**Kick-off: electric linear actuator for adjustable beds**

Our customer sells adjustable beds online and wants its own push actuator to raise the bed's sections. Volume is 20,000 a year. Works cost should stay under 40 dollars.

**Job**
- Push 1,500 N over a 500 mm stroke at 11 mm/s, and 2,500 N for a few seconds. Both ends pivot, so the load runs along the rod.
- Hold 1,500 N with the power off, even if the gearing fails. Someone may be lying on the bed.
- Stop by itself at both ends of travel. The control box gets no position signal.
- Duty is 2 minutes in 20.

**Fit**
- The bed frames are tooled. Pins are 675 mm apart with the actuator closed. Each end takes a 10 mm clevis pin and a 7 mm steel lug with a 12.5 mm end radius.
- Seen along the rod, everything must fit in 210 mm height and 105 mm depth.
- No more than 4.5 kg, since one person assembles the bed at home.

**Supply**
- The control box gives 24 V DC, reverses it to reverse the rod, and cuts off at 6 A. Draw no more than 85 W at rated load. The cable ends in a two-pole DIN 41529 plug.

**Surroundings**
- Dry bedrooms, with dust and the odd spill. No louder than 50 dB(A) at 1 m.
- It ships by parcel: it must work after an 80 cm drop in its carton, and the cable must stand a 100 N pull.
- Returns cost more than the margin. The service desk must be able to change a damaged cable or motor cover without opening the gears.

**Our shop**
We make small geared drives. Our gear cutter feeds only along the blank's axis, and the slides in our moulds and dies draw only along the main axes.

**Design reasoning**

## What 675 mm leaves
Closed length less stroke leaves 175 mm for everything else:

| From rear pin to front pin | mm |
|---|---|
| Rear pin to nut: fork, brake, bearings, wheel | 85 |
| Threaded part of the nut | 30 |
| Overrun and gap before the bush | 4 |
| Rod bush and end cap | 29 |
| Rod showing when closed | 10 |
| Rod end to front pin | 17 |

The worst load is 2,500 N of push with the rod fully out.

## Where the motor goes

| Choice | Taken | Rejected, and why |
|---|---|---|
| Motor | Square to the rod, on a worm | In line: the rotor is 107 mm long over its bearings, and the 175 mm are full. Parallel to the rod: 27 to 1 takes at least two spur stages, four gears instead of a worm and a wheel, with more noise |
| Screw | Two starts, 6 mm lead, with a brake | One start, 3 mm lead: see below |
| Switch chamber | On the motor's side of the rod | On the other side: 50.5 + 62.4 = 113 mm deep, over the 105 |
| End stops | Two switches in the motor's circuit | Current cut-off in the box: every stroke would end in a stall |

## Screw, worm and motor
The spindle is Tr 16 x 6 (P3). With a motor speed of 3,000 rpm and a 27 to 1 worm stage, the rod moves at 3,000 / 27 x 6 / 60 = 11.1 mm/s.

At a friction of 0.1 the screw is 55% efficient, so 1,500 N takes 1,500 x 6 / (2π x 0.55) = 2.6 N m. With the worm at about 60%, that is 2,600 / (27 x 0.6) = 160 N mm at the motor. Bush, seal and brake spring bring it to about 175.

A single-start screw is only 39% efficient. For the same rod speed and worm losses the motor would need 160 x 55 / 39 = 226 N mm, before bush, seal and spring. It would not hold reliably either: at a friction of 0.05 its friction angle is 3.0 degrees, below its lead angle of 3.8.

| Axis | Needs at 1,500 N | Has |
|---|---|---|
| Motor | 175 N mm | 250 N mm |
| Wheel teeth | 2,600 / 20.5 = 127 N | about 17 MPa in the roots, an estimate |
| Nut, 10 turns of thread | 1,500 / (10 x π x 14.5 x 1.5) = 2.2 MPa | greased acetal |
| Rear bearing, axial | 1,500 N, which count as 0.26 x 1,500 = 390 N | 7201: about 3,800 N, its static rating |
| Spindle as a strut, 530 mm | 1,500 N | π² x 210,000 x 1,198 / 530² = 8.8 kN |

The 2,500 N decide the rear bearing. Half the static rating is about 1,550 N for a 6201, and about 1,200 N for a 6001 of the same bore. The angular contact 7201 is equal in size to the 6201 but dearer, and at its steep contact angle the peak counts as only 0.26 x 2,500 = 650 N. The front bearing sees no push and is a 6201.

## A wheel that wraps round the worm
An acetal wheel on a polished steel worm is quiet. A plain helical wheel would touch the worm at points, so tips and roots curve round the worm and the teeth bear along lines. Our cutter cannot plunge such a throat, and a two-part mould cannot release it whole. The wheel is therefore two like halves from one mould, welded in the middle plane. This also serves the cost aim: no bought gear and no cutting. Eight flutes on a sintered hub carry the torque, so the weld does not.

## Holding a bed with the power off
The two-start screw runs back when greased, so it needs a brake. A brake on the motor would be lost with the gearing, so it sits on the spindle.

Thrust passes through the rear bearing into a steel cup, which presses on a bronze washer in the rear fork. A wrap spring joins hub and cup. Lifting unwinds it and it slips at 0.09 N m. Running back tightens it, and the cup must slide.

At 1,500 N and a friction of 0.1 the cup holds 0.1 x 1,500 x 15.7 mm = 2.4 N m, against 0.3 from the screw. At 0.05 it is 1.2 against 0.9. The motor drives through this brake when lowering.

The spring must grip harder than the cup slides, even at 0.05. Sixteen turns of 0.9 mm wire would grip with only about 1 N m there. So it has 22 turns of 0.6 mm wire in the same length, 10.4 of them bearing on each drum: 0.09 x (e^(2π x 0.05 x 10.4) - 1) = 2.3 N m. Wound 1.5 mm smaller than the drum, it drags no more in lifting than the thicker wire would.

## The way of the force
- **Push:** front fork, rod, nut, spindle shoulder, bearing ring and hub stack, rear bearing, cup, washer, rear fork. Neither housing nor fork screws carry it.
- **Pull:** front bearing, lip in the housing, four M4 screws, rear fork. The brake does not act in this direction.

The rod is 28 x 1.5 steel tube. Its weakest section, at the threads, sees 2,500 / 85 mm² = 29 MPa. Four ribs in the guide tube keep the nut from turning.

## What each piece is made of
At 20,000 a year, moulds, dies and an extrusion of our own pay, and little is left to machine. Steel in place of aluminium would make housing and guide tube 2.9 times as heavy.

| Pieces | Material | Process, and what it asks |
|---|---|---|
| Gear housing, forks | Aluminium A380 | Die-cast with draft; seats, threads, pin holes and cross holes cut |
| Guide tube | Aluminium 6063-T6 | Extruded: bore, ribs, board slots and screw ports in one section |
| Tube flange, end cap, rear cover | PA6-GF30 | Moulded, even walls |
| Motor cap; brush holder | ABS V0; PBT-GF30 V0 | Moulded |
| Wheel halves, tip guide | Acetal | Moulded |
| Nut, guide bush | Acetal | Moulded; running faces turned |
| Hub, brake cup, support washer | Sintered steel | Pressed; cup's drum and bearing seat ground |
| Worm shaft | Steel C45 | Turned; journals ground, worm polished |
| Rod; flux ring | Steel S235 tube | Sawn; rod threaded and chromed |
| Motor can | Steel DC01 | Deep drawn; bearing seat bored |
| Tube plate; brake washer; gasket | Steel DC01; phosphor bronze; NBR | Stamped or die-cut |
| Brake spring; brush springs | Spring steel; stainless 304 | Coiled |
| Switch board | FR4 | Etched and soldered |

Bought: spindle with machined ends, bearings, worm bush, magnets, rotor parts, brushes, switches, seals, cable and screws.

## Stopping at the ends, and the wires
Ramps on the nut lift the levers of two switches on a long board in the guide tube. They stop the nut 3 ± 1 mm before its hard stops. Diodes are to let the rod leave again and to short the motor, so that it hardly coasts. They aren't in the model yet, and need places on the board.

The cable enters the tube plate through a strain relief bushing and plugs into the board. A second lead runs round the motor's neck and plugs into the motor. No wire moves with the rod.

## Building it, and opening it again
1. Stack bearings, hub, wheel and brake on the spindle, and pass it into the housing from behind. It must precede the rotor, since the throated wheel cannot pass the worm. The 7201 takes thrust one way only, so the thick side of its outer ring goes against the cup's shoulder.
2. Fit rear fork and cover.
3. Lower the rotor with its brush holder; the worm rolls the free spindle a little. Add can and cap.
4. Run on the nut, tip guide and rod.
5. Slide on the guide tube with its board and plate, then flange, seal, bush, end cap and front fork.

The motor cap comes off with one screw. For the cable, undo four flange screws, slide the flange forward, pull the plug and squeeze the bushing out of the plate. The brushes load from the commutator's side, so changing them means taking the rotor out.

## Check against the brief

| Target | Verdict |
|---|---|
| 1,500 N at 11 mm/s | Met by calculation: 175 of 250 N mm, 11.1 mm/s |
| 2,500 N for seconds | To be tested: about 285 N mm and 5.3 A, above the motor's rating; the rear bearing bears it, with 650 of 3,800 N |
| 500 mm stroke, 675 mm closed, pins and lugs | Met, to within the switches' 1 mm at each end; 10.1 mm holes, 8 mm slots |
| Hold 1,500 N without power or gearing | Missed if the nut's thread strips, for want of a safety nut. The brake is to be tested: 2.4 N m against 0.3 at a friction of 0.1, but only 1.2 against 0.9 at 0.05 |
| Stop at both ends | Not yet met: a switch at each end is to stop the nut 3 ± 1 mm before its hard stop, but the diodes that brake the motor and let the rod leave again are missing, and need places on the board |
| 210 x 105 mm | Met: 188 x 92 mm with the cap's screw |
| 4.5 kg | Estimated at 3.2 to 3.7 kg; to be weighed |
| 24 V, 85 W | 24 x 3.5 A = 84 W, an estimate; to be tested |
| DIN 41529 plug | Met: bought moulded on its cable |
| Duty, 50 dB(A), dust and spills, drop | To be tested; a 110 °C cut-out guards the motor |
| 100 N cable pull | Met: the bushing is rated at 150 N |
| Cable and motor cover changed with gears closed | Met |
| 40 dollars | Not costed; served by moulded wheel halves, sintered parts and one extrusion |

Weak spots, of which I accept all but the first two:
- There is no safety nut. If the acetal thread strips, the load drops. The rod needs a steel safety nut that runs free on the spindle until then; its place must be worked out, since the 175 mm are full.
- At a friction of 0.05 the cup's 1.2 N m is only a third over the load's 0.9. A harder grip would load the motor more in lowering. This stays open: a test must bear the margin out before release, or the cup must brake on a larger radius.
- The wheel's throat must line up with the worm, and has to bed in.
- The fork has about 2 mm of side play each way at full stroke.
- The end joints breathe, so this is no drive for wet rooms.

The model below still has the plain nut alone. This holds up its release, for the sake of whoever lies on the bed.

design.py (build123d, millimetres) builds the pieces and their assembly, and ends with product, the parts list, where each made piece names the folder of its shop programs. Its other words: bodies: what moves as one, the first standing still; joins: how the copies of a body hold; joints: a tree, each at 0 in the pose drawn; flexible: thin and springy; stops: copies that meet at the end of a range; couples: gears, screws, belts and cables; followers: pushed along until they touch; springs: their two ends; cables: drawn only; order: each copy with the way it comes from, and how far; show: about six seconds of the product at work; stands: false if it is held, hung or bolted down; mounted: what a wall, door or bench holds; part_of: the larger machine; carries: the load of its use; yearly: how many are made in a year; spec: the ratings, loads, sizes and flows of such a product; drives: what moves each axis; tools: tool points with their payload. Part 1 of 2:

FILE: design.py
"""24 V linear actuator with a right-angle worm gear motor: 1,500 N, 500 mm stroke.

x runs along the rod from the tip of the rear fork, z along the motor. Pieces that lie along the rod are built
about their own Z, with X toward the switch chamber and Y up; pieces of the motor are built about their own Z too.
"""

import math
from functools import cache

from build123d import *
from build123d.topology import SkipClean


# ---- Main sizes
LENGTH, STROKE, OVERRUN = 700, 500, 3  # the switches stop the nut 3 +- 1 mm before its hard stops
AXIS_Z = 30
REAR_PIN_X, FRONT_PIN_X = 12, 687
PIN_D, FORK_SLOT = 10.1, 8  # for 10 mm clevis pins to ISO 2341
DRAFT, FINE_DRAFT = 1.0, 0.6
FINE_SLOPE = math.tan(math.radians(FINE_DRAFT))

# ---- Stations along the rod
COVER_X, HOUSING_X, WORM_X, PLATE_X = 27, 49, 64, 90
PLATE_T, GASKET_T, GASKET_GAP = 1.5, 2.5, 2
FLANGE_X = TUBE_X = PLATE_X + PLATE_T
FLANGE_FACE_X, SLEEVE_END_X, TUBE_END_X, CAP_END_X, ROD_END_X = 102, 220, 650, 660, 670

# ---- Heights along the motor, from the spindle's axis
LOWER_BEARING_Z, HOLDER_Z, RING_Z, CAP_Z, CAN_Z, BELL_TOP_Z = 37, 51, 44, 56, 66, 69
CAN_TOP_Z, UPPER_BEARING_Z, CAP_SHOULDER_Z, CAP_TOP_Z = 131, 137, 136, 158

# ---- Ball bearings: bore, outside, width
SPINDLE_BEARING, LOWER_BEARING, UPPER_BEARING = (12, 32, 10), (12, 28, 8), (8, 22, 7)  # 6201 in front and 7201 at the rear, 6001, 608
JOURNAL_FIT, SMALL_JOURNAL_FIT, SEAT_FIT, END_PLAY = 0.01, 0.009, 0.01, 0.2  # bearings: m5 on shafts, H7 in seats
REAR_BEARING_X, FRONT_BEARING_X = 39, 72
LIP_X, LEDGE_Z = FRONT_BEARING_X + SPINDLE_BEARING[2] + END_PLAY, UPPER_BEARING_Z + UPPER_BEARING[2] + END_PLAY

# ---- Worm stage, 27 to 1, in a room packed with grease: 126 N on the teeth and 17 MPa in their roots at rated load
MODULE, TEETH, WORM_PITCH_D, CENTRES, PRESSURE_ANGLE, BACKLASH = 1.5, 27, 9, 25, 20, 0.3
LEAD_ANGLE = math.degrees(math.asin(MODULE / WORM_PITCH_D))
WORM_LEAD = math.pi * MODULE / math.cos(math.radians(LEAD_ANGLE))
WHEEL_PITCH_D = TEETH * MODULE / math.cos(math.radians(LEAD_ANGLE))
WHEEL_D, WHEEL_W, WHEEL_WEB, WHEEL_HUB_WALL, POCKET_FLOOR_R, POCKET_MOUTH_R = 45, 11, 3, 2, 15.8, 17.4
SEAM_R, GROOVE_W, GROOVE_DEPTH, GROOVE_ARC, TONGUE_H, TONGUE_ARC, TONGUE_LEAD_IN, WELD_SHEAR = 15.6, 1.5, 1.5, 162, 1.4, 160, 0.4, 0.3
TIP_THROAT_R, ROOT_THROAT_R = WORM_PITCH_D / 2 - MODULE, WORM_PITCH_D / 2 + 1.25 * MODULE  # about the worm's axis
ROOT_FILLET, GAP_LAND = 0.3 * MODULE, 0.5  # each gap runs out straight through the wheel's face, and leaves no feather edge
WORM_D, WORM_ROOT_D, WORM_TIP_Z, WORM_END_Z, WORM_RELIEF = 11.9, WORM_PITCH_D - 2.5 * MODULE, -10.5, 9, 4.5
WORM_BUSH, WORM_BUSH_Z, WORM_BUSH_PRESS, WORM_BUSH_PLAY, WORM_BUSH_DRILL = (5, 8, 8), -20.5, 0.03, 0.03, 7.7  # bore, outside, length, to ISO 2795
SHAFT_END_Z, SHAFT_COLLAR_D, COMMUTATOR_Z, WORM_PHASE = -20, 14, 50, 0.75  # the thread's crest faces the wheel at z = 0
HUB_D, HUB_BOSS_D, HUB_NOSE_D, HUB_NOSE, HUB_WEB, FLUTES, FLUTE_R, FLUTE_DEPTH = 24, 19.4, 17.5, 0.5, 2.5, 8, 2.5, 2
HUB_PRESS, HUB_LEAD_IN, SUPPORT_D, SUPPORT_BORE = 0.09, 0.5, 28, 12.2
HUB_X, WHEEL_X = REAR_BEARING_X + SPINDLE_BEARING[2], WORM_X - WHEEL_W / 2
WASHER_X = WHEEL_X + WHEEL_W + END_PLAY  # the thin nut clamps steel only
KEY_W, KEY_L, KEYWAY_DEPTH, KEY_X = 4, 12, 2.5, 62.5  # parallel key to DIN 6885

# ---- Load brake on the spindle
# The thrust goes through the rear bearing into a cup, and presses this on a bronze washer in the fork. A right-hand wrap spring lies half on the cup, half on the hub's drum.
# Lifting unwinds the spring: it slips with 0.09 N m, and the cup stands still. Running back winds it tight (it grips with 2.3 N m even at a friction of 0.05), and the cup must slide.
# The cup brakes in step with the load: at 1,500 N, 2.4 N m against the screw's 0.3 at a friction of 0.1, and 1.2 against 0.9 at 0.05. Its heat goes into the fork.
BRAKE_D, BRAKE_WALL, BRAKE_PLAY, BRAKE_GAP, CUP_X, CUP_BORE = 36, 2.2, 0.1, 0.3, 35.5, 27.4
BRAKE_WASHER_D, BRAKE_WASHER_BORE, BRAKE_WASHER_T, PEG_D, PEG_R = 35.2, 24, 1.5, 3, 12
BRAKE_X, BRAKE_WIRE, BRAKE_TURNS, BRAKE_PITCH, BRAKE_GRIP = 40.9, (1.6, 0.6), 22, 0.77, 1.5  # flat wire on edge, wound 1.5 smaller than the drum
BRAKE_R = (BRAKE_D + BRAKE_WIRE[0]) / 2

# ---- Spindle and nut, Tr 16 x 6 (P3) to ISO 2904, greased
SCREW_D, SCREW_ROOT_D, SCREW_PITCH, SCREW_STARTS, SCREW_FLANK, SCREW_PLAY = 16, 12.5, 3, 2, 15, 0.15
SCREW_LEAD, SCREW_PITCH_D = SCREW_PITCH * SCREW_STARTS, SCREW_D - SCREW_PITCH / 2
SPINDLE_X, THREAD_X, SPINDLE_END_X = 32.8, FRONT_BEARING_X + SPINDLE_BEARING[2], 658
REAR_STUD_D, REAR_STUD_PITCH, REAR_STUD_END_X, STUD_D, STUD_PITCH, STUD_RELIEF = 10, 1, REAR_BEARING_X - 0.3, 8, 1.25, 2
TIP_D, TIP_GUIDE_D, TIP_GUIDE_T, TIP_GUIDE_L = 10, 24.6, 3.6, 6.5
NUT_X, NUT_HEAD, NUT_L, NUT_DISC, NUT_STOCK = 97, 30, 43, 3.2, 0.15
THREAD_END_X = NUT_X + NUT_L + STROKE + OVERRUN  # the tip guide stands here, and is the outer hard stop
TIP_NUT_X = THREAD_END_X + TIP_GUIDE_T + END_PLAY
NUT_BORE, NUT_MAJOR_D, NUT_BODY_R, NUT_WALL, NUT_WEB, NUT_PLAY = 13, 16.5, 10.5, 2.8, 3, 0.3  # the play is on the diameter, in the guide tube
RAMP_ANGLE, RAMP_L, RAMP_W = 35, 6, 5  # a ramp at each end of the nut lifts a switch's lever
RAMP_RISE = RAMP_L * math.tan(math.radians(RAMP_ANGLE))
ROD_D, ROD_WALL, ROD_THREAD_D, ROD_THREAD_PITCH, ROD_THREAD_L, THREAD_LOCK = 28, 1.5, 26, 1, 20, 0.15  # the acetal thread is cut that much too full, and locks
ROD_X, NUT_THREAD_PHASE = NUT_X + NUT_HEAD, (THREAD_X + SCREW_PITCH / 2 - NUT_X) % SCREW_PITCH

# ---- Gear housing
DRUM_R, ROOM_R, BOSS_R, WEB = 27, 23.2, 4.3, 4
HEAD_SCREWS = [(-22, 21), (-22, -21), (35, 21), (35, -21)]  # across and up from the spindle
HEAD_TAP, HEAD_DRILL = 9.3, 11
REGISTER_D, REGISTER_L, LIP_D, PILOT_D, PILOT_END_X, STOP_BORE, STOP_T = 47, 3.5, 27, 33.2, NUT_X - OVERRUN, 17.5, 3
PLATE_BORE = 37.6  # it passes the nut, and centres the plate on the housing
CAP_R, CAP_WALL, BELL_ROOM_R = 35, 2, 28.6
TIE_R, TIE_BOSS_Z, TIE_TAP, TIE_DRILL = 23, 64, 9.3, 11.3
HOLDER_SCREW_R, HOLDER_SCREW_ANGLE, HOLDER_TAP, HOLDER_DRILL = 24.2, 130, 7, 8.3
CAP_SCREW_Z, CAP_SCREW_ANGLE, CAP_TAP, CAP_DRILL, CAP_SEAL_Z, CAP_SEAL_R, CAP_PLAY = 59.4, 90, 4.8, 5.6, 63.6, 31.7, 0.1
LEAD_Z, LEAD_HOLE_ANGLE, LEAD_HOLE_D = 48.3, 235, 8
MACHINING_STOCK, GATE_LAND = 0.5, 18

# ---- Rear cover and forks
COVER_R, COVER_LUG_R, COVER_WALL, COVER_PLAY, SCREW_CLEAR = 30, 7.5, 2.2, 0.3, 4.5
COVER_SCREWS, COVER_TAP, COVER_DRILL = [(26, 15.6), (26, -15.6)], 7, 8.5
FORK_W, FORK_H, FORK_CORNER = 24, 23, 3
FORK_FLANGE, FORK_CUP_R, FORK_ROOM_R, FORK_JOURNAL_X, REGISTER_PLAY = 6, 23.4, 20.1, 40, 0.06
SLOT_DEPTH = 15  # behind each pin, for a lug with an end radius of 12.5
FRONT_SPIGOT, FRONT_FLATS = 14, 24

# ---- Guide tube and its flange
TUBE_R, TUBE_WALL, CHAMBER_HALF, CHAMBER_BACK = 20, 1.2, 12.8, 37.2  # the switch chamber at the back
BORE_R = TUBE_R - TUBE_WALL
NUT_R = BORE_R - NUT_PLAY / 2
RIB_R, RIB_W, RIB_PLAY, LEVER_SLOT = 16.7, 2, 0.2, 4.6
BEAD_ANGLE, BEAD_R, BEAD_DEPTH = 7.5, 3, 0.15
PORTS, PORT_D, PORT_R, WELL_D = [(24.5, 7), (24.5, -7)], 2.8, 2.6, 7.6  # the wells take heads of 7.0 to ISO 7049
NOTCH_END_X, NOTCH_LIP = 134, 1.5  # the chamber's back is cut away round the sockets, down to the lips that back the board
FLANGE_R, FLANGE_LUG_R, FLANGE_BACK, FLANGE_WALL, PAD_R = 28.5, 6, 50.5, 2.6, 4.3
SLEEVE_WALL, SLEEVE_PLAY, SLEEVE_GROW, SLEEVE_GROW_BACK, SLEEVE_FLARE, FLARE_L = 2.4, 0.25, 1.2, 6.5, 1.9, 24
TUBE_SEAL_CORD, TUBE_SEAL_GAP, TUBE_SEAL_SEAT = 1.78, 1.42, 3
BUSH_X, BUSH_FLANGE, BUSH_FLANGE_R, BUSH_PADS, BUSH_PAD_W = ROD_X + STROKE + OVERRUN + 1, 5, 17.6, 16, 2.6
ROD_PLAY, BUSH_PLAY, BUSH_STOCK = 0.14, 0.02, 0.35  # with the nut's play they leave the fork 2 mm each way at full stroke
ROD_SEAL_R, ROD_SEAL_W, END_WALL, END_ROUND = 15.65, 2.8, 2.2, 4

# ---- Motor
CAN_R, CAN_T, CAN_CORNER = 30, 1.5, 3
FLUX_D, FLUX_WALL, FLUX_Z, FLUX_L = 63, 1.4, 76, 42  # with the can it carries 0.52 mWb at 1.75 T
ARMATURE_D, STACK_Z, STACK_L, WINDING_L, SLOTS, COMMUTATOR_D, COMMUTATOR_L = 40, 77, 40, 9, 12, 18, 14
COMMUTATOR_BORE, STACK_BORE, ROTOR_FIT, KNURL_L = 11, 10, 0.02, 18  # each has a short seat and a shoulder of its own
MAGNET_Z, MAGNET_L, MAGNET_ARC, AIR_GAP = 76, 42, 130, 0.6
HOLDER_R, HOLDER_T, BRUSH, BRUSH_L, BRUSH_BOX_WALL = 27.6, 2.2, 6, 10, 1.6
BRUSH_SPRING_D, BRUSH_SPRING_WIRE, BRUSH_SPRING_L, BRUSH_SPRING_FREE = 5, 0.4, 6.5, 12
CHOKES, CHOKE_D, CHOKE_L, CHOKE_CUP = [(19.2, -11), (-19.2, -11)], 6, 9, 3
CUT_OUT_AT, CUT_OUT, CAPACITOR_R, CAPACITOR = (4.5, -14.5), (13, 4, 7), 23.5, (2.5, 7.2, 6.5)
MOTOR_SOCKET_R, MOTOR_SOCKET, MOTOR_MOUTH, POST_R, POST_D, POST_L = 27, (9.5, 7.8, 5.4), 6.5, 19, 1.2, 5.5  # under the holder, facing the hole in the bell

# ---- Switch board and cable entries
BOARD_Y, BOARD_T, BOARD_W, BOARD_X = 31.3, 1.6, 22, TUBE_X + 0.3
BOARD_L = TUBE_END_X - 0.3 - BOARD_X
SWITCH_L, SWITCH_W, SWITCH_H, SWITCH_PINS = 20, 6.5, 9.7, (-7.5, 0, 7.5)
LEVER_PIVOT, LEVER_NOSE, LEVER_NOSE_R, LEVER_W, LEVER_T = (-7.5, 8.6), (19, 1.4), 2.4, 3.6, 0.3
# The lever's nose stands 16.3 above the board when free, trips at 14 +- 0.6 and bottoms at 11.7; the nut presses it to 12.65, whatever the overrun.
LEVER_FREE, LEVER_AT_REST, LEVER_SOLID = 12, 3.7, -2  # degrees; at rest in either end of the stroke it is half a millimetre up the ramp from its trip
NOSE = Vector(*LEVER_PIVOT) + Vector(*LEVER_NOSE).rotate(Axis.Z, LEVER_AT_REST)
NOSE_ON_RAMP = RAMP_L - (NUT_R - BOARD_Y + NOSE.Y) / math.tan(math.radians(RAMP_ANGLE)) - LEVER_NOSE_R / math.sin(math.radians(RAMP_ANGLE))
SWITCHES = [(NUT_X + NOSE_ON_RAMP + NOSE.X, -1), (NUT_X + STROKE + NUT_HEAD - NOSE_ON_RAMP - NOSE.X, 1)]  # where each stands, and the way that its lever trails
SOCKET_X, SOCKET_Z, SOCKET_PITCH, SOCKET_L, SOCKET_W, SOCKET_H = 127, 6, 3.96, 12, 7.8, 8
SWITCH_HOLE, SOCKET_HOLE = 1.3, 1.7
ENTRY_Y, ENTRY_Z, CABLE_D, LEAD_D, CABLE_CORE_D, CORE_D, LINK_D = 41, 7.2, 6, 3.4, 1.9, 1.4, 0.8
CABLE_HOLE_D, CABLE_HOLE_FLATS = 11, 9.8  # double-D holes for strain relief bushings; the lead plugs pass through them

MIN = (Align.CENTER, Align.CENTER, Align.MIN)
MOTOR = Location((0, CENTRES, 0))  # the worm's axis, seen from the wheel's centre


# ---- Sketches that several pieces share
def polar(radius, angle):
    return radius * math.cos(math.radians(angle)), radius * math.sin(math.radians(angle))


def half_section(*points, plane=Plane.XZ):
    """A face to revolve, from corners (r, z) or (r, z, corner radius)."""
    with BuildSketch() as section:
        Polygon(*[p[:2] for p in points], align=None)
        for r, z, corner in (p for p in points if len(p) == 3):
            fillet(section.vertices().sort_by_distance((r, z, 0))[0], corner)
    return plane * section.sketch


def sharp_corners(sketch):
    """The vertices at which an outline turns."""
    edges = sketch.edges()
    ways = lambda v: [e.tangent_at(k) for e in edges for k in (0, 1) if (e.position_at(k) - Vector(v)).length < 1e-4]
    return [v for v in sketch.vertices() if len(w := ways(v)) == 2 and w[0].cross(w[1]).length > 0.05]


def keyhole(grow=0.0, grow_back=None, flare=0.0):
    """The guide tube's outline, a circle with the switch chamber at its back, grown or shrunk."""
    back = CHAMBER_BACK + (grow if grow_back is None else grow_back)
    with BuildSketch() as outline:
        Circle(TUBE_R + grow + flare)
        Rectangle(back, 2 * (CHAMBER_HALF + grow), align=(Align.MIN, Align.CENTER))
        fillet(outline.vertices().group_by(Axis.X)[-1], 4 + grow)
        fillet(sharp_corners(outline), 8 - grow)
    return outline.sketch


def lugged(radius, lug_r, arm, blend):
    """A circle with a lug on an arm at each of the four screws of the head."""
    with BuildSketch() as outline:
        Circle(radius)
        for y, z in HEAD_SCREWS:
            with Locations((y, z)):
                Circle(lug_r)
            Rectangle(math.hypot(y, z), arm, align=(Align.MIN, Align.CENTER), rotation=math.degrees(math.atan2(z, y)))
        fillet(sharp_corners(outline), blend)
    return outline.sketch


def flange_outline():
    """Tube flange and tube plate: round in front, with a box for the leads between the far lugs."""
    far_y, far_z = HEAD_SCREWS[2]
    with BuildSketch() as outline:
        Circle(FLANGE_R)
        with Locations(*HEAD_SCREWS[:2]):
            Circle(FLANGE_LUG_R)
        top = far_z + FLANGE_LUG_R
        Polygon((0, -top), (far_y + 4, -top), (FLANGE_BACK, -top + 10), (FLANGE_BACK, top - 10), (far_y + 4, top), (0, top), align=None)
        fillet([v for v in outline.vertices() if v.X > far_y], 8)
        fillet(sharp_corners(outline), 4)
    return outline.sketch


def fluted(press=0.0):
    """The wheel's bore, or with press the hub's outline, whose flutes drive it."""
    with BuildSketch() as outline:
        Circle((HUB_D + press) / 2)
        with PolarLocations(HUB_D / 2 + FLUTE_R - FLUTE_DEPTH, FLUTES, start_angle=180 / FLUTES):
            Circle(FLUTE_R - press / 2, mode=Mode.SUBTRACT)
        fillet(sharp_corners(outline), 1 + press / 2)
    return outline.sketch


def tube_ribs(play=0.0):
    """The guide tube's four ribs, which keep the nut from turning."""
    with BuildSketch() as ribs:
        with PolarLocations(RIB_R - play, 4, start_angle=45):
            Rectangle(TUBE_R - RIB_R + play, RIB_W + 2 * play, align=(Align.MIN, Align.CENTER))
    return ribs.sketch


def double_d(grow=0.0):
    """The hole of a strain relief bushing, whose flats keep it from turning."""
    with BuildSketch() as hole:
        Circle(CABLE_HOLE_D / 2 + grow)
        Rectangle(CABLE_HOLE_FLATS, 2 * CABLE_HOLE_D, mode=Mode.INTERSECT)
    return hole.sketch


def cover_room(play=0.0):
    """The inside of the rear cover, or with play the fork's flange."""
    lug = COVER_LUG_R - COVER_WALL - play
    return lugged(COVER_R - COVER_WALL - play, lug, 2 * lug, 2 + play)


def drafted(sketch, top, depth, angle):
    """Each face of a sketch, extruded down from a height and drafted: narrower at the bottom, or wider with a negative angle."""
    prisms, neutral = [], Plane.XY.offset(top)
    for face in sketch.faces():
        with BuildPart() as prism:
            extrude(neutral * face, amount=depth, dir=(0, 0, -1))
            draft(prism.faces().filter_by(Plane.XY, reverse=True), neutral, -angle)
        prisms.append(prism.part)
    return prisms


def thread_turn(near_r, far_r, pitch_r, width, flank, lead):
    """One right-hand turn of a thread's groove, which is width wide at pitch_r and narrows toward far_r."""
    half = lambda r: width / 2 - (r - pitch_r) * math.copysign(1, far_r - near_r) * math.tan(math.radians(flank))
    with BuildPart() as groove:
        with BuildLine():
            path = Helix(lead, lead, pitch_r)
        with BuildSketch(Plane.XZ):
            Polygon((near_r, -half(near_r)), (far_r, -half(far_r)), (far_r, half(far_r)), (near_r, half(near_r)), align=None)
        sweep(path=path, is_frenet=True)
    return groove.part


# ---- Gear head
def cap_seat(z):
    """A point on the spigot, which follows the draft of the motor cap."""
    return CAP_R - CAP_WALL - CAP_PLAY - (z - CAP_Z) * FINE_SLOPE, z


@cache
def gear_room():
    """What the die's rear half leaves hollow: the wheel's room, the front bearing's seat, and the pilot up to the nut's inner hard stop."""
    rear, wall, lip, pilot = (x - WORM_X for x in (HOUSING_X, FRONT_BEARING_X, LIP_X, PILOT_END_X))
    register, seat = REGISTER_D / 2 - MACHINING_STOCK / 2, SPINDLE_BEARING[1] / 2 - MACHINING_STOCK / 2
    with BuildPart() as room:
        revolve(half_section((rear, 0), (rear, register + 0.1), (rear + REGISTER_L, ROOM_R), (wall, ROOM_R - 0.35, 1.2),
                             (wall, seat + 0.85), (wall + 0.6, seat), (lip, seat - 0.25), (lip, LIP_D / 2), (pilot - STOP_T, LIP_D / 2 - 0.4, 1),
                             (pilot - STOP_T, STOP_BORE / 2 + 0.1), (pilot, STOP_BORE / 2), (pilot, 0), plane=Plane.XY), Axis.X)
    return room.part


@cache
def motor_room():
    """What the die's slide leaves hollow: the seat of the worm's bush, the worm's bore, the lower bearing's seat and the bell."""
    seat, seat_top = LOWER_BEARING[1] / 2 - MACHINING_STOCK / 2, LOWER_BEARING_Z + LOWER_BEARING[2]
    can, bush, worm = CAN_R - MACHINING_STOCK / 2, WORM_BUSH[1] / 2, WORM_D / 2
    with BuildPart() as room:
        revolve(half_section((0, WORM_BUSH_Z - 1.5), (bush - 0.8, WORM_BUSH_Z - 1.5), (bush - 0.5, WORM_TIP_Z - 2), (bush + 0.5, WORM_TIP_Z - 1), (worm + 0.6, WORM_TIP_Z - 1),
                             (worm + 1.4, LOWER_BEARING_Z - 5), (12.1, LOWER_BEARING_Z - 1), (12.2, LOWER_BEARING_Z), (seat - 0.2, LOWER_BEARING_Z), (seat, seat_top - 0.6), (seat + 0.85, seat_top),
                             (16.8, seat_top), (17.1, 40.8, 0.8), (BELL_ROOM_R - 0.5, 44.6, 1.5), (BELL_ROOM_R, CAN_Z), (can - 0.1, CAN_Z), (can, BELL_TOP_Z), (0, BELL_TOP_Z)))
        # Bosses for the tie screws, with their ribs to the wall, and for the brush holder
        with BuildSketch(Plane.XY.offset(TIE_BOSS_Z)):
            with PolarLocations(TIE_R + 4, 2, start_angle=90):
                SlotCenterToCenter(8, 7)
        extrude(amount=-26, taper=-1.5, mode=Mode.SUBTRACT)
        with BuildSketch(Plane.XY.offset(HOLDER_Z)):
            with PolarLocations(HOLDER_SCREW_R + 4, 2, start_angle=HOLDER_SCREW_ANGLE):
                SlotCenterToCenter(8, 6.4)
        extrude(amount=-13, taper=-2, mode=Mode.SUBTRACT)
    return MOTOR * room.part


@cache
def housing_body():
    """What the die's two halves form, about the wheel's centre; they part in the worm's plane."""
    rear, front, pilot = WORM_X - HOUSING_X, PLATE_X - WORM_X, PILOT_END_X - WORM_X
    with BuildPart() as casting:
        # Drum with its four screw bosses, drafted both ways
        for length, turn in ((front, 0), (rear, 180)):
            drum = extrude(lugged(DRUM_R + 0.3, BOSS_R + 0.3, WEB + 0.3, 1.5), amount=length, taper=DRAFT, mode=Mode.PRIVATE)
            add(Plane.YZ * Rotation(turn, 0, 0) * drum)
        # Land on which the gate is cut off
        with BuildSketch(Plane.YZ):
            with Locations((0, -DRUM_R - 0.3)):
                Rectangle(GATE_LAND, 3, align=(Align.CENTER, Align.MIN))
        extrude(amount=1.5, both=True, taper=2)
        # Pad for the type plate
        with BuildSketch(Plane.YZ):
            Circle(DRUM_R + 1.3)
            with Locations((-DRUM_R, 0)):
                Rectangle(10, 27, mode=Mode.INTERSECT)
        extrude(amount=front - 2, taper=DRAFT)
        # Worm tube, neck and bell
        revolve(MOTOR * half_section((0, -25.5), (7, -25, 3), (9.6, -12, 6), (10.4, 27, 4), (17, 33, 3), (18, 37.2, 2), (CAP_R, RING_Z - 1, 2), (CAP_R, CAP_Z - 0.3),
                                     cap_seat(CAP_Z), cap_seat(CAP_SEAL_Z - 1.2), (CAP_SEAL_R, CAP_SEAL_Z - 1.05), (CAP_SEAL_R, CAP_SEAL_Z + 1.05),
                                     cap_seat(CAP_SEAL_Z + 1.2), cap_seat(BELL_TOP_Z - 1.2), (CAP_SEAL_R + 0.5, BELL_TOP_Z), (0, BELL_TOP_Z)),
                Axis((0, CENTRES, 0), (0, 0, 1)))
        # Gusset under the bell
        with BuildSketch(Plane.YZ):
            Polygon((1.5, 25), (16.5, 20), (16.5, 40), (-2.5, 41.5), align=None)
        extrude(amount=1.6, both=True, taper=5)
        # Pilot for the tube plate and the guide tube
        revolve(half_section((front - 1, 0), (front - 1, PLATE_BORE / 2 - 0.05), (front + PLATE_T - 0.6, PLATE_BORE / 2 - 0.1), (front + PLATE_T - 0.2, PLATE_BORE / 2 - 0.5),
                             (front + PLATE_T - 0.2, PILOT_D / 2), (pilot - 0.5, PILOT_D / 2 - 0.05), (pilot, PILOT_D / 2 - 0.5), (pilot, 0), plane=Plane.XY), Axis.X)
        # Pockets round the front bearing, open at the back for the heads of the tube screws
        with BuildSketch(Plane.YZ.offset(front)):
            Circle(ROOM_R + 0.4)
            with Locations((DRUM_R, 0)):
                Rectangle(20, 25)
            Circle(19.4, mode=Mode.SUBTRACT)
            with PolarLocations(0, 2, start_angle=135, angular_range=180):
                Rectangle(DRUM_R, 3, align=(Align.MIN, Align.CENTER), mode=Mode.SUBTRACT)
        extrude(amount=12.5 - front, taper=2, mode=Mode.SUBTRACT)
        add(gear_room(), mode=Mode.SUBTRACT)
    return casting.part


def tapped_hole(size, pitch, thread, depth):
    """A blind tapped hole down from z = 0, with its drill's point."""
    core = (size - pitch) / 2
    with BuildPart() as hole:
        revolve(half_section((0, 0), (size / 2, 0), (size / 2, -thread), (core, -thread), (core, -depth), (0, -depth - 0.36 * core)))
    return hole.part


def make_gear_housing():
    rear, front, lip = HOUSING_X - WORM_X, PLATE_X - WORM_X, LIP_X - WORM_X
    bell = lambda z: Plane(origin=(0, CENTRES, z))
    with BuildPart() as housing:
        add(housing_body())
        add(motor_room(), mode=Mode.SUBTRACT)
        # Bored seats: the rear fork's register, the front and lower bearings, the worm's bush and the motor can
        with BuildSketch(Plane.YZ.offset(rear)):
            Circle(REGISTER_D / 2)
        extrude(amount=REGISTER_L, mode=Mode.SUBTRACT)
        with BuildSketch(Plane.YZ.offset(lip)):
            Circle((SPINDLE_BEARING[1] + SEAT_FIT) / 2)
        extrude(amount=FRONT_BEARING_X - LIP_X, mode=Mode.SUBTRACT)
        with BuildSketch(bell(LOWER_BEARING_Z)):
            Circle((LOWER_BEARING[1] + SEAT_FIT) / 2)
        extrude(amount=LOWER_BEARING[2], mode=Mode.SUBTRACT)
        with BuildSketch(bell(WORM_BUSH_Z)):
            Circle(WORM_BUSH[1] / 2)
        extrude(amount=WORM_TIP_Z - WORM_BUSH_Z, mode=Mode.SUBTRACT)
        with BuildSketch(bell(WORM_BUSH_Z)):
            Circle(WORM_BUSH_DRILL / 2)
        extrude(amount=-0.5, mode=Mode.SUBTRACT)
        with BuildSketch(bell(CAN_Z)):
            Circle(CAN_R + 0.05)
        extrude(amount=BELL_TOP_Z - CAN_Z, mode=Mode.SUBTRACT)
        # Tapped holes for the rear fork, the flange, the tie screws and the brush holder
        with Locations(*[Plane(origin=(x, y, z), z_dir=(way, 0, 0)) for x, way in ((rear, -1), (front, 1)) for y, z in HEAD_SCREWS]):
            add(tapped_hole(4, 0.7, HEAD_TAP, HEAD_DRILL), mode=Mode.SUBTRACT)
        with Locations(bell(TIE_BOSS_Z)), PolarLocations(TIE_R, 2, start_angle=90):
            add(tapped_hole(4, 0.7, TIE_TAP, TIE_DRILL), mode=Mode.SUBTRACT)
        with Locations(bell(HOLDER_Z)), PolarLocations(HOLDER_SCREW_R, 2, start_angle=HOLDER_SCREW_ANGLE):
            add(tapped_hole(3, 0.5, HOLDER_TAP, HOLDER_DRILL), mode=Mode.SUBTRACT)
        # In the bell's wall: the cap's screw, blind in a tie screw's boss, and the motor's plug
        with Locations(bell(CAP_SCREW_Z)), PolarLocations(cap_seat(CAP_Z)[0], 1, start_angle=CAP_SCREW_ANGLE):
            add(tapped_hole(3, 0.5, CAP_TAP, CAP_DRILL), rotation=(0, 90, 0), mode=Mode.SUBTRACT)
        with Locations(bell(LEAD_Z)), PolarLocations(CAP_R - 4, 1, start_angle=LEAD_HOLE_ANGLE):
            Cylinder(LEAD_HOLE_D / 2, 10, rotation=(0, 90, 0), mode=Mode.SUBTRACT)
    return housing.part


def make_rear_cover():
    """A shell over the fork's flange and its four screws; it carries no load."""
    depth = HOUSING_X - COVER_X
    with BuildPart() as cover:
        add(drafted(lugged(COVER_R, COVER_LUG_R, 2 * COVER_LUG_R - 1, 5), depth, depth, DRAFT))
        fillet(cover.faces().sort_by(Axis.Z)[0].edges(), 2)
        with BuildPart(mode=Mode.SUBTRACT) as hollow:
            add(drafted(cover_room(), depth, depth - COVER_WALL, DRAFT))
            fillet(hollow.faces().sort_by(Axis.Z)[0].edges(), 0.6)
        # Window for the fork
        with BuildSketch():
            RectangleRounded(FORK_W + COVER_PLAY, FORK_H + COVER_PLAY, FORK_CORNER)
        extrude(amount=COVER_WALL, taper=-DRAFT, mode=Mode.SUBTRACT)
        with Locations(*COVER_SCREWS):
            Cone(1.7, 1.75, COVER_WALL, align=MIN, mode=Mode.SUBTRACT)
    return cover.part


def slot_cutter(root, tip):
    """A fork's slot between two heights, opening toward the tip."""
    half = FORK_SLOT / 2 + abs(tip - root) * FINE_SLOPE
    with BuildPart() as slot:
        extrude(half_section((-FORK_SLOT / 2, root, 1.5), (FORK_SLOT / 2, root, 1.5), (half, tip), (-half, tip), plane=Plane.YZ), amount=20, both=True)
    return slot.part


@cache
def rear_fork_casting():
    neck, flange, spigot = COVER_X + COVER_WALL, HOUSING_X - FORK_FLANGE, HOUSING_X + REGISTER_L - END_PLAY
    seat, journal, register = CUP_X - BRAKE_WASHER_T, (BRAKE_D + BRAKE_PLAY - MACHINING_STOCK) / 2, (REGISTER_D + MACHINING_STOCK) / 2
    with BuildPart() as fork:
        with BuildSketch(Plane.XY.offset(neck)):
            RectangleRounded(FORK_W, FORK_H, FORK_CORNER)
        extrude(amount=-neck, taper=FINE_DRAFT)
        with BuildSketch(Plane.XZ):
            with Locations((0, REAR_PIN_X)):
                Circle(REAR_PIN_X)
                Rectangle(2 * REAR_PIN_X + 2, neck, align=(Align.CENTER, Align.MIN))
        extrude(amount=FORK_H, both=True, mode=Mode.INTERSECT)
        add(slot_cutter(REAR_PIN_X + SLOT_DEPTH, -1), mode=Mode.SUBTRACT)
        # Flange that four screws draw on the housing, metal on metal, and the bosses of the cover's screws
        add(drafted(cover_room(COVER_PLAY), HOUSING_X, FORK_FLANGE, 2 * DRAFT))
        with Locations((0, COVER_WALL + COVER_PLAY - COVER_R, HOUSING_X)):  # the land on which the gate is cut off
            Box(6, 3, 2.5, align=(Align.CENTER, Align.MIN, Align.MAX))
        with Locations(*[(y, z, flange) for y, z in HEAD_SCREWS]):
            Cone(SCREW_CLEAR / 2, SCREW_CLEAR / 2 + 0.2, FORK_FLANGE, align=MIN, mode=Mode.SUBTRACT)
        with BuildSketch(Plane.XY.offset(neck)):
            for y, z in COVER_SCREWS:
                with Locations((y, z)):
                    Circle(3.1)
                Rectangle(math.hypot(y, z), 2.4, align=(Align.MIN, Align.CENTER), rotation=math.degrees(math.atan2(z, y)))
            Circle(BRAKE_D / 2, mode=Mode.SUBTRACT)
        extrude(amount=flange - neck, taper=-1.5 * DRAFT)
        # Cup round the brake, which takes the thrust, and two pegs that hold the brake washer
        revolve(half_section((0, neck), (FORK_CUP_R - 2.4, neck, 3), (FORK_CUP_R, flange), (FORK_CUP_R, HOUSING_X), (register, HOUSING_X), (register - 0.05, spigot - 0.8), (register - 0.8, spigot), (0, spigot)))
        revolve(half_section((0, SPINDLE_X - 1), (PEG_R - 2.2, SPINDLE_X - 1, 1), (PEG_R - 2, seat), (journal - 0.15, seat), (journal, FORK_JOURNAL_X - 0.7), (journal + 0.8, FORK_JOURNAL_X),
                             (FORK_ROOM_R, FORK_JOURNAL_X), (FORK_ROOM_R + 0.4, spigot), (0, spigot)), mode=Mode.SUBTRACT)
        with Locations((0, 0, seat)), PolarLocations(PEG_R, 2):
            Cone(PEG_D / 2, PEG_D / 2 - 0.1, BRAKE_WASHER_T - 0.3, align=MIN)
    return fork.part


def make_rear_fork():
    with BuildPart() as fork:
        add(rear_fork_casting())
        with BuildSketch(Plane.XY.offset(HOUSING_X)):
            Circle(REGISTER_D)
            Circle((REGISTER_D - REGISTER_PLAY) / 2, mode=Mode.SUBTRACT)
        extrude(amount=REGISTER_L, mode=Mode.SUBTRACT)
        with Locations((0, 0, CUP_X - END_PLAY)):
            Cylinder((BRAKE_D + BRAKE_PLAY) / 2, FORK_JOURNAL_X - CUP_X + 1, align=MIN, mode=Mode.SUBTRACT)
        with Locations((0, 0, REAR_PIN_X)):
            Cylinder(PIN_D / 2, 2 * FORK_H, rotation=(90, 0, 0), mode=Mode.SUBTRACT)
        with Locations(*[Plane(origin=(y, z, COVER_X + COVER_WALL), z_dir=(0, 0, -1)) for y, z in COVER_SCREWS]):
            add(tapped_hole(3, 0.5, COVER_TAP, COVER_DRILL), mode=Mode.SUBTRACT)
    return fork.part


# ---- Worm stage
def hub_bore():
    with BuildSketch() as bore:
        Circle(SPINDLE_BEARING[0] / 2 + 0.04)
        Rectangle(SPINDLE_BEARING[0] / 2 + KEY_W - KEYWAY_DEPTH + 0.3, KEY_W + 0.06, align=(Align.MIN, Align.CENTER))
    return bore.sketch


def make_wheel_hub():
    drum, length, boss, rim = WHEEL_X - HUB_X, WASHER_X - HUB_X, HUB_BOSS_D / 2, BRAKE_D / 2
    with BuildPart() as hub:
        extrude(Plane.XY.offset(drum) * fluted(HUB_PRESS), amount=length - drum)
        revolve(half_section((HUB_D / 2 - HUB_LEAD_IN, length), (rim, length), (rim, length - 0.6 * (rim - HUB_D / 2 + HUB_LEAD_IN))), mode=Mode.SUBTRACT)
        # The brake's drum, hollow, with a nose that bears on the bearing's inner ring
        revolve(half_section((0, 0), (HUB_NOSE_D / 2 - 0.1, 0), (HUB_NOSE_D / 2, HUB_NOSE), (boss, HUB_NOSE), (boss, drum - HUB_WEB), (rim - BRAKE_WALL, drum - HUB_WEB), (rim - BRAKE_WALL, HUB_NOSE),
                             (rim - 0.5, HUB_NOSE), (rim - 0.15, HUB_NOSE + 0.3), (rim, HUB_NOSE + 0.3), (rim, drum), (0, drum)))
        extrude(hub_bore(), amount=length, mode=Mode.SUBTRACT)
    return hub.part


def make_support_washer():
    thick = FRONT_BEARING_X - WASHER_X
    with BuildPart() as washer:
        bore = SUPPORT_BORE / 2
        revolve(half_section((bore, 0), (SUPPORT_D / 2, 0), (SUPPORT_D / 2, thick - 0.6), (HUB_NOSE_D / 2, thick - 0.6), (HUB_NOSE_D / 2 - 0.1, thick), (bore, thick)))
    return washer.part


def thread_half_width(r):
    """Half the room that the wheel leaves for the worm's thread, r from the worm's axis: with backlash, and rounded toward the root."""
    angle, corner = math.radians(PRESSURE_ANGLE), ROOT_THROAT_R - ROOT_FILLET
    flank = lambda r: (WORM_LEAD / 2 + BACKLASH) / 2 - (r - WORM_PITCH_D / 2) * math.tan(angle)
    if r < corner + ROOT_FILLET * math.sin(angle):
        return flank(r)
    return flank(corner) - ROOT_FILLET / math.cos(angle) + math.sqrt(max(0, ROOT_FILLET**2 - (r - corner) ** 2))


def gap_section(off):
    """A tooth gap, off from the wheel's middle plane: all that the worm's thread sweeps there as it rolls through the wheel."""
    root = CENTRES - math.sqrt(ROOT_THROAT_R**2 - off**2)

    def reach(radius, turn, side):
        depth, way = CENTRES - radius * math.cos(turn), radius * math.sin(turn)
        thread = WORM_LEAD * math.atan2(off, depth) / math.tau + side * thread_half_width(math.hypot(off, depth))
        return side * (turn + (thread - way) / (WHEEL_PITCH_D / 2))

    def flank(radius, side):
        return polar(radius, side * math.degrees(max(reach(radius, math.acos(root / radius) * k / 100, side) for k in range(-100, 101))))

    radii = [root + (WHEEL_D / 2 + 0.5 - root) * (k / 8) ** 2 for k in range(9)]
    with BuildSketch(Plane.XY.offset(off)) as gap:
        with BuildLine():
            rising, falling = (Edge.make_spline([flank(r, side) for r in radii], parameters=list(range(len(radii)))) for side in (1, -1))
            add([rising, falling])
            Line(rising @ 0, falling @ 0)
            Line(rising @ 1, falling @ 1)
        make_face()
    return gap.sketch


def make_worm_wheel():  # one of two like halves, built from the seam, since no two-part mould leaves a whole throat
    face, hub = WHEEL_W / 2, HUB_D / 2 + WHEEL_HUB_WALL
    tongue, groove = (GROOVE_W + WELD_SHEAR) / 2, GROOVE_W / 2
    start = lambda angle: Plane.XZ.rotated((0, 0, angle))
    with BuildPart() as gap:
        sections = [gap_section((face - GAP_LAND) * k / 7) for k in range(8)]
        loft(sections)
        extrude(sections[-1], amount=2 * GAP_LAND, dir=(0, 0, 1))
    with BuildPart() as wheel:
        # Tips and roots curve round the worm, which bears on a line across each tooth
        Cylinder(WHEEL_D / 2, face, align=MIN, rotation=(0, 0, 180 / TEETH))
        Torus(CENTRES, TIP_THROAT_R, mode=Mode.SUBTRACT)
        with PolarLocations(0, TEETH):
            add(gap.part, mode=Mode.SUBTRACT)
        # Bore for the hub's flutes, and a ring pocket that evens the walls
        extrude(fluted(), amount=face, mode=Mode.SUBTRACT)
        revolve(half_section((hub, face), (hub + 0.1, WHEEL_WEB, 0.6), (POCKET_FLOOR_R, WHEEL_WEB, 0.8), (POCKET_MOUTH_R, face)), mode=Mode.SUBTRACT)
        # Shear joint for the weld: a tongue round one side and a groove round the other, so that the halves meet one way only
        revolve(half_section((SEAM_R - tongue, 0), (SEAM_R + tongue, 0), (SEAM_R + tongue, TONGUE_LEAD_IN - TONGUE_H), (SEAM_R + tongue - TONGUE_LEAD_IN, -TONGUE_H),
                             (SEAM_R - tongue + TONGUE_LEAD_IN, -TONGUE_H), (SEAM_R - tongue, TONGUE_LEAD_IN - TONGUE_H), plane=start(-90 - TONGUE_ARC / 2)), revolution_arc=TONGUE_ARC)
        revolve(half_section((SEAM_R - groove, 0), (SEAM_R + groove, 0), (SEAM_R + groove, GROOVE_DEPTH), (SEAM_R - groove, GROOVE_DEPTH), plane=start(90 - GROOVE_ARC / 2)),
                revolution_arc=GROOVE_ARC, mode=Mode.SUBTRACT)
    return wheel.part


def worm_shaft_profile():
    """Radius and height, in four lengths: the tip's journal and the worm; the run-out; the lower journal and its collar; the seats of commutator, stack and upper bearing."""
    tip, worm, neck = (WORM_BUSH[0] - WORM_BUSH_PLAY) / 2, WORM_D / 2, WORM_ROOT_D / 2 - 0.05
    journal, top = (LOWER_BEARING[0] + JOURNAL_FIT) / 2, (UPPER_BEARING[0] + SMALL_JOURNAL_FIT) / 2
    commutator, knurl, slip = (COMMUTATOR_BORE + ROTOR_FIT) / 2, (STACK_BORE + ROTOR_FIT) / 2, (STACK_BORE - ROTOR_FIT) / 2
    shoulder, hooks, end = LOWER_BEARING_Z + LOWER_BEARING[2], STACK_Z - WINDING_L, UPPER_BEARING_Z + UPPER_BEARING[2]
    return ([(tip - 0.4, SHAFT_END_Z), (tip, SHAFT_END_Z + 0.4), (tip, WORM_TIP_Z), (worm - 2.5, WORM_TIP_Z), (worm, WORM_TIP_Z + 2.5), (worm, WORM_END_Z)],
            [(neck, WORM_END_Z), (neck, WORM_END_Z + WORM_RELIEF), (worm, WORM_END_Z + WORM_RELIEF)],
            [(worm, LOWER_BEARING_Z - 2), (journal, LOWER_BEARING_Z - 1), (journal, shoulder), (SHAFT_COLLAR_D / 2, shoulder), (SHAFT_COLLAR_D / 2, COMMUTATOR_Z)],
            [(commutator, COMMUTATOR_Z), (commutator, hooks), (commutator - 0.1, hooks + 1), (commutator - 0.1, STACK_Z), (knurl, STACK_Z), (knurl, STACK_Z + KNURL_L), (slip, STACK_Z + KNURL_L + 1),
             (slip, UPPER_BEARING_Z - 1), (slip - 0.3, UPPER_BEARING_Z), (top, UPPER_BEARING_Z), (top, end - 0.5), (top - 0.5, end)])


def make_worm_shaft():  # the worm is cut and polished, where a motor works would roll it
    groove = thread_turn(WORM_D / 2 + 0.2, WORM_ROOT_D / 2, WORM_PITCH_D / 2, WORM_LEAD / 2, PRESSURE_ANGLE, WORM_LEAD)
    worm, run_out, journal, seats = worm_shaft_profile()
    with BuildPart() as shaft:
        revolve(half_section((0, SHAFT_END_Z), *worm, (0, WORM_END_Z)))
        with Locations(*[(0, 0, (k + WORM_PHASE) * WORM_LEAD) for k in range(-4, 2)]):
            add(groove, mode=Mode.SUBTRACT)
        revolve(half_section((0, WORM_END_Z), *run_out, *journal, *seats, (0, seats[-1][1])))
    return shaft.part


# ---- Load brake
def brake_cup_profile(stock=0.0):
    """From the face that brakes, round the outside and back through the bearing's seat."""
    rim, seat = BRAKE_D / 2 + stock, (SPINDLE_BEARING[1] + SEAT_FIT) / 2 - stock
    shoulder, mouth = REAR_BEARING_X - CUP_X, HUB_X + HUB_NOSE - BRAKE_GAP - CUP_X
    edge, lip = BRAKE_D / 2 - 0.15, SPINDLE_BEARING[1] / 2 + 0.15
    return [(CUP_BORE / 2, 0), (edge - 0.35, 0), (edge, 0.3), (rim, 0.3), (rim, mouth - 0.3), (edge, mouth - 0.3), (edge - 0.35, mouth),
            (lip + 0.35, mouth), (lip, mouth - 0.3), (seat, mouth - 0.3), (seat, shoulder), (CUP_BORE / 2, shoulder)]


def make_brake_cup():
    with BuildPart() as cup:
        revolve(half_section(*brake_cup_profile()))
    return cup.part


def make_brake_washer():
    with BuildPart() as washer:
        with BuildSketch() as flat:
            Circle(BRAKE_WASHER_D / 2)
            Circle(BRAKE_WASHER_BORE / 2, mode=Mode.SUBTRACT)
            with PolarLocations(PEG_R, 2):
                Circle(PEG_D / 2 + 0.1, mode=Mode.SUBTRACT)
            fillet(sharp_corners(flat), 0.5)
        extrude(amount=BRAKE_WASHER_T)
    return washer.part


def make_brake_spring():
    wide, thick = BRAKE_WIRE
    with BuildPart() as spring:
        with BuildSketch(Plane.XY.offset(-thick / 2)):
            Circle(BRAKE_R + wide / 2)
            Circle(BRAKE_R - wide / 2, mode=Mode.SUBTRACT)
        extrude(amount=BRAKE_TURNS * BRAKE_PITCH + thick)
    return spring.part


# ---- Spindle, nut and rod
def spindle_profile():
    """Radius and length from the rear end: stud and journal; then the tip's journal and stud."""
    journal, stud, relief = (SPINDLE_BEARING[0] + JOURNAL_FIT) / 2, REAR_STUD_D / 2, REAR_STUD_END_X + STUD_RELIEF
    rear = [(stud - 0.7, SPINDLE_X), (stud, SPINDLE_X + 0.7), (stud, REAR_STUD_END_X), (stud - 0.7, REAR_STUD_END_X), (stud - 0.7, relief),
            (journal - 0.5, relief), (journal, relief + 0.8), (journal, THREAD_X)]
    tip = [(TIP_D / 2, THREAD_END_X), (TIP_D / 2, TIP_NUT_X), (STUD_D / 2 - 0.9, TIP_NUT_X), (STUD_D / 2 - 0.9, TIP_NUT_X + STUD_RELIEF), (STUD_D / 2, TIP_NUT_X + STUD_RELIEF),
           (STUD_D / 2, SPINDLE_END_X - 0.9), (STUD_D / 2 - 0.9, SPINDLE_END_X)]
    return [[(r, x - SPINDLE_X) for r, x in points] for points in (rear, tip)]


def make_spindle():  # cold-rolled screw stock, whose core is thicker than both journals
    rear, tip = spindle_profile()
    start, length = THREAD_X - SPINDLE_X, THREAD_END_X - THREAD_X
    groove = thread_turn(SCREW_D / 2 + 0.2, SCREW_ROOT_D / 2, SCREW_PITCH_D / 2, SCREW_PITCH / 2, SCREW_FLANK, SCREW_LEAD)
    with SkipClean(), BuildPart() as spindle:
        with Locations((0, 0, start)):
            Cylinder(SCREW_D / 2, length, align=MIN, rotation=(0, 0, 45))
        with Locations(*[(0, 0, start + k * SCREW_PITCH) for k in range(-2, math.ceil(length / SCREW_PITCH) + 1)]):
            add(groove, mode=Mode.SUBTRACT)
        revolve([*half_section((0, 0), *rear, (0, start)).faces(), *half_section((0, start + length), *tip, (0, tip[-1][1])).faces()])
        with BuildSketch(Plane.YZ.offset(SPINDLE_BEARING[0] / 2 - KEYWAY_DEPTH)):
            with Locations((0, KEY_X - SPINDLE_X)):
                SlotOverall(KEY_L, KEY_W, rotation=90)
        extrude(amount=KEY_W, mode=Mode.SUBTRACT)
    return spindle.part


def nut_crest():
    """Radius and height at which the moulded lugs meet the cone."""
    cone = NUT_HEAD - RAMP_L
    stock = NUT_STOCK + cone * FINE_SLOPE
    return NUT_R + stock, cone - stock * RAMP_L / RAMP_RISE


def nut_grooves():
    return drafted(tube_ribs(RIB_PLAY), NUT_HEAD, NUT_HEAD, -FINE_DRAFT)


@cache
def nut_moulding():
    cone, bore = NUT_HEAD - RAMP_L, NUT_BORE / 2 - NUT_STOCK
    with BuildPart() as nut:
        revolve(half_section((bore, 0), (NUT_R + NUT_STOCK, 0), nut_crest(), (NUT_R - RAMP_RISE, NUT_HEAD),
                             (ROD_THREAD_D / 2 + 0.4, NUT_HEAD), (ROD_THREAD_D / 2 + 0.2, NUT_L), (9.6, NUT_L), (9.4, NUT_HEAD + 0.6), (bore - 0.33, NUT_HEAD)))
        # Grooves for the tube's ribs, which leave four broad lugs
        add(nut_grooves(), mode=Mode.SUBTRACT)
        # Pockets between the threaded core and the lugs
        with BuildPart(mode=Mode.SUBTRACT):
            with BuildSketch(mode=Mode.PRIVATE) as pockets:
                Circle(NUT_R - NUT_WALL)
                Circle(NUT_BODY_R, mode=Mode.SUBTRACT)
                with PolarLocations(0, 8):
                    Rectangle(NUT_R, NUT_WEB, align=(Align.MIN, Align.CENTER), mode=Mode.SUBTRACT)
                with PolarLocations(RIB_R + 0.8, 4, start_angle=45):
                    Circle(3.6, mode=Mode.SUBTRACT)
                fillet(sharp_corners(pockets), 0.6)
            add(drafted(pockets.sketch, NUT_HEAD - NUT_DISC, NUT_HEAD - NUT_DISC, -FINE_DRAFT))
            revolve(half_section((0, 0), (NUT_R, 0), (NUT_R, cone - NUT_DISC - 1), (NUT_R - RAMP_RISE * 1.5, NUT_HEAD - 1), (0, NUT_HEAD - 1)), mode=Mode.INTERSECT)
        # Ramp for the inner switch; the cone in front is the outer one's
        extrude(half_section((NUT_R - RAMP_RISE, 0), (NUT_R + RAMP_RISE, 2 * RAMP_L), (NUT_R + RAMP_RISE, 0)), amount=RAMP_W / 2, both=True, mode=Mode.SUBTRACT)
    return nut.part


def nut_outside_profile():
    """What the lathe leaves of the spigot, from its end to the disc."""
    r = ROD_THREAD_D / 2
    return [(r - 0.8, NUT_L), (r, NUT_L - 0.8), (r, NUT_HEAD + 2), (r - 0.7, NUT_HEAD + 2), (r - 0.7, NUT_HEAD)]

def make_spindle_nut():
    groove = thread_turn(NUT_BORE / 2 - 0.2, NUT_MAJOR_D / 2, SCREW_PITCH_D / 2, SCREW_PITCH / 2 + SCREW_PLAY, SCREW_FLANK, SCREW_LEAD)
    with BuildPart() as nut:
        add(nut_moulding())
        Cylinder(NUT_BORE / 2, NUT_L, align=MIN, rotation=(0, 0, 45), mode=Mode.SUBTRACT)
        revolve(half_section(*nut_outside_profile(), (ROD_D / 2, NUT_HEAD), (ROD_D / 2, NUT_L)), mode=Mode.SUBTRACT)
        # The lugs are turned parallel, true to the thread
        revolve(half_section((NUT_R - 0.3, 0), (NUT_R, 0.3), (NUT_R, NUT_HEAD), (TUBE_R, NUT_HEAD), (TUBE_R, 0)), mode=Mode.SUBTRACT)
        with Locations(*[(0, 0, NUT_THREAD_PHASE + k * SCREW_PITCH) for k in range(-3, NUT_HEAD // SCREW_PITCH + 1)]):
            add(groove, mode=Mode.SUBTRACT)
    return nut.part


def make_tip_guide():
    bore, rim = TIP_D / 2 + 0.1, TIP_GUIDE_D / 2
    with BuildPart() as guide:
        revolve(half_section((bore, 0), (rim, 0), (rim - 0.07, TIP_GUIDE_L - 1), (rim - 0.6, TIP_GUIDE_L), (rim - 2, TIP_GUIDE_L),
                             (rim - 2.1, TIP_GUIDE_T, 0.8), (bore + 0.05, TIP_GUIDE_T)))
    return guide.part


def make_lifting_tube():
    length = ROD_END_X - ROD_X
    with BuildPart() as tube:
        Cylinder(ROD_D / 2, length, align=MIN)
        chamfer(tube.edges().filter_by(GeomType.CIRCLE), 0.3)
        Cylinder(ROD_D / 2 - ROD_WALL, length, align=MIN, mode=Mode.SUBTRACT)
        with Locations((0, 0, 0), (0, 0, length - ROD_THREAD_L)):  # M26 x 1 in both ends
            Cylinder(ROD_THREAD_D / 2, ROD_THREAD_L, align=MIN, mode=Mode.SUBTRACT)
    return tube.part


@cache
def front_fork_casting():
    tip, root, r = LENGTH - ROD_END_X, FRONT_PIN_X - SLOT_DEPTH - ROD_END_X, ROD_D / 2
    with BuildPart() as fork:
        revolve(half_section((0, tip), (r - tip * FINE_SLOPE, tip, 2), (r, 0), (ROD_THREAD_D / 2 + 0.4, 0), (ROD_THREAD_D / 2 + 0.2, -FRONT_SPIGOT),
                             (10, -FRONT_SPIGOT), (9.4, root - 4.5, 2), (0, root - 4.5)))
        add(slot_cutter(root, tip + 1), mode=Mode.SUBTRACT)
        # Flats round the pin hole
        for side in (1, -1):
            flat = [(FRONT_FLATS / 2 - 0.3, tip + 1), (FRONT_FLATS / 2, root + 4), (r + 1, root + 1), (r + 1, tip + 1)]
            extrude(half_section(*[(side * y, z) for y, z in flat], plane=Plane.YZ), amount=r, both=True, mode=Mode.SUBTRACT)
    return fork.part


def front_spigot_profile():
    """What the lathe leaves of the spigot, from its end to the shoulder."""
    r = ROD_THREAD_D / 2
    return [(r - 0.8, -FRONT_SPIGOT), (r, 0.8 - FRONT_SPIGOT), (r, -2), (r - 0.7, -2), (r - 0.7, 0)]


def make_front_fork():
    with BuildPart() as fork:
        add(front_fork_casting())
        revolve(half_section(*front_spigot_profile(), (ROD_D / 2, 0), (ROD_D / 2, -FRONT_SPIGOT)), mode=Mode.SUBTRACT)
        with Locations((0, 0, FRONT_PIN_X - ROD_END_X)):
            Cylinder(PIN_D / 2, 2 * ROD_D, rotation=(90, 0, 0), mode=Mode.SUBTRACT)
    return fork.part


# ---- Guide tube and what holds and closes it
@cache
def tube_section():
    inner_half, inner_back = CHAMBER_HALF - TUBE_WALL, CHAMBER_BACK - TUBE_WALL
    with BuildSketch() as room:
        # The chamber, with slots for the board
        Rectangle(BOARD_Y - 1.6, 2 * inner_half, align=(Align.MIN, Align.CENTER))
        Rectangle(inner_back, BOARD_W - 1.6, align=(Align.MIN, Align.CENTER))
        with Locations((BOARD_Y + BOARD_T / 2 - 0.1, 0)):
            Rectangle(BOARD_T + 0.3, BOARD_W + 0.4)
        # The round bore that guides the nut and seats the bush, with its ribs and a slot for the switches' levers
        Circle(TUBE_R, mode=Mode.SUBTRACT)
        Circle(BORE_R)
        add(tube_ribs(), mode=Mode.SUBTRACT)
        Rectangle(TUBE_R + 1, LEVER_SLOT, align=(Align.MIN, Align.CENTER))
        # Screw ports
        for y, z in PORTS:
            with Locations((y, z)):
                Circle(PORT_R, mode=Mode.SUBTRACT)
            with Locations((y, z * 1.5)):
                Rectangle(2, 4, mode=Mode.SUBTRACT)
            with Locations((y, z)):
                Circle(PORT_D / 2)
            with Locations((y, z * 0.7)):
                Rectangle(PORT_D / 2, 4)
        fillet(sharp_corners(room), 0.4)
    with BuildSketch() as section:
        add(keyhole())
        with Locations(*[polar(TUBE_R + BEAD_R - BEAD_DEPTH, 180 + way * BEAD_ANGLE) for way in (1, -1)]):  # two faint lines along the front
            Circle(BEAD_R, mode=Mode.SUBTRACT)
        add(room.sketch, mode=Mode.SUBTRACT)
    return section.sketch


def make_guide_tube():
    with BuildPart() as tube:
        extrude(tube_section(), amount=TUBE_END_X - TUBE_X)
        with Locations((BOARD_Y + BOARD_T + NOTCH_LIP, 0, 0)):
            Box(10, 2 * TUBE_R, NOTCH_END_X - TUBE_X, align=(Align.MIN, Align.CENTER, Align.MIN), mode=Mode.SUBTRACT)
    return tube.part


def make_tube_plate():
    with BuildPart() as plate:
        with BuildSketch():
            add(flange_outline())
            Circle(PLATE_BORE / 2, mode=Mode.SUBTRACT)
            with Locations(*HEAD_SCREWS):
                Circle(SCREW_CLEAR / 2, mode=Mode.SUBTRACT)
            with Locations(*PORTS):
                Circle(1.9, mode=Mode.SUBTRACT)
            with Locations((ENTRY_Y, -ENTRY_Z), (ENTRY_Y, ENTRY_Z)):
                add(double_d(), mode=Mode.SUBTRACT)
        extrude(amount=PLATE_T)
    return plate.part


@cache
def gasket_outline():
    with BuildSketch() as outline:
        add(flange_outline())
        with Locations(*HEAD_SCREWS):
            Circle(PAD_R + 0.3, mode=Mode.SUBTRACT)
        for y, z in HEAD_SCREWS:
            with Locations((1.2 * y, 1.2 * z)):
                Rectangle(0.4 * math.hypot(y, z), 2 * PAD_R + 0.6, rotation=math.degrees(math.atan2(z, y)), mode=Mode.SUBTRACT)
    return outline.sketch


def gasket_holes():
    with BuildSketch() as holes:
        add(keyhole(0.3))
        with Locations((ENTRY_Y - 1, 0)):
            RectangleRounded(CABLE_HOLE_FLATS + 3, 2 * ENTRY_Z + CABLE_HOLE_D + 2.6, 4)
    return holes.sketch


def make_tube_gasket():
    with BuildPart() as gasket:
        extrude(gasket_outline(), amount=GASKET_T)
        extrude(gasket_holes(), amount=GASKET_T, mode=Mode.SUBTRACT)
    return gasket.part


def sleeve_section(z, wall):
    """The sleeve's outline z from the tube plate: it tapers toward its mouth, and flares out to the flange."""
    face, mouth = FLANGE_FACE_X - FLANGE_X, SLEEVE_END_X - FLANGE_X
    share = (mouth - z) / (mouth - face)
    flare = SLEEVE_FLARE * max(0, 1 - (z - face) / FLARE_L) ** 2
    return Plane.XY.offset(z) * keyhole(SLEEVE_PLAY + wall + SLEEVE_GROW * share, SLEEVE_PLAY + wall + SLEEVE_GROW_BACK * share, flare)


def sleeve_body(wall, start):
    face, mouth = FLANGE_FACE_X - FLANGE_X, SLEEVE_END_X - FLANGE_X
    with BuildPart() as body:
        loft([sleeve_section(z, wall) for z in (start, face + FLARE_L / 3, face + 2 * FLARE_L / 3, face + FLARE_L)])
        loft([sleeve_section(z, wall) for z in (face + FLARE_L, mouth)])
    return body.part


@cache
def flange_room():
    """What the mould's core leaves hollow in the tube flange."""
    floor = FLANGE_FACE_X - FLANGE_X - 3.4
    with BuildPart() as room:
        with BuildSketch() as pocket:
            add(flange_outline())
            offset(amount=-FLANGE_WALL)
            with Locations(*HEAD_SCREWS):
                Circle(FLANGE_LUG_R, mode=Mode.SUBTRACT)
            fillet(sharp_corners(pocket), 1)
        extrude(amount=floor, taper=DRAFT)
        add(sleeve_body(0, floor))
    return room.part
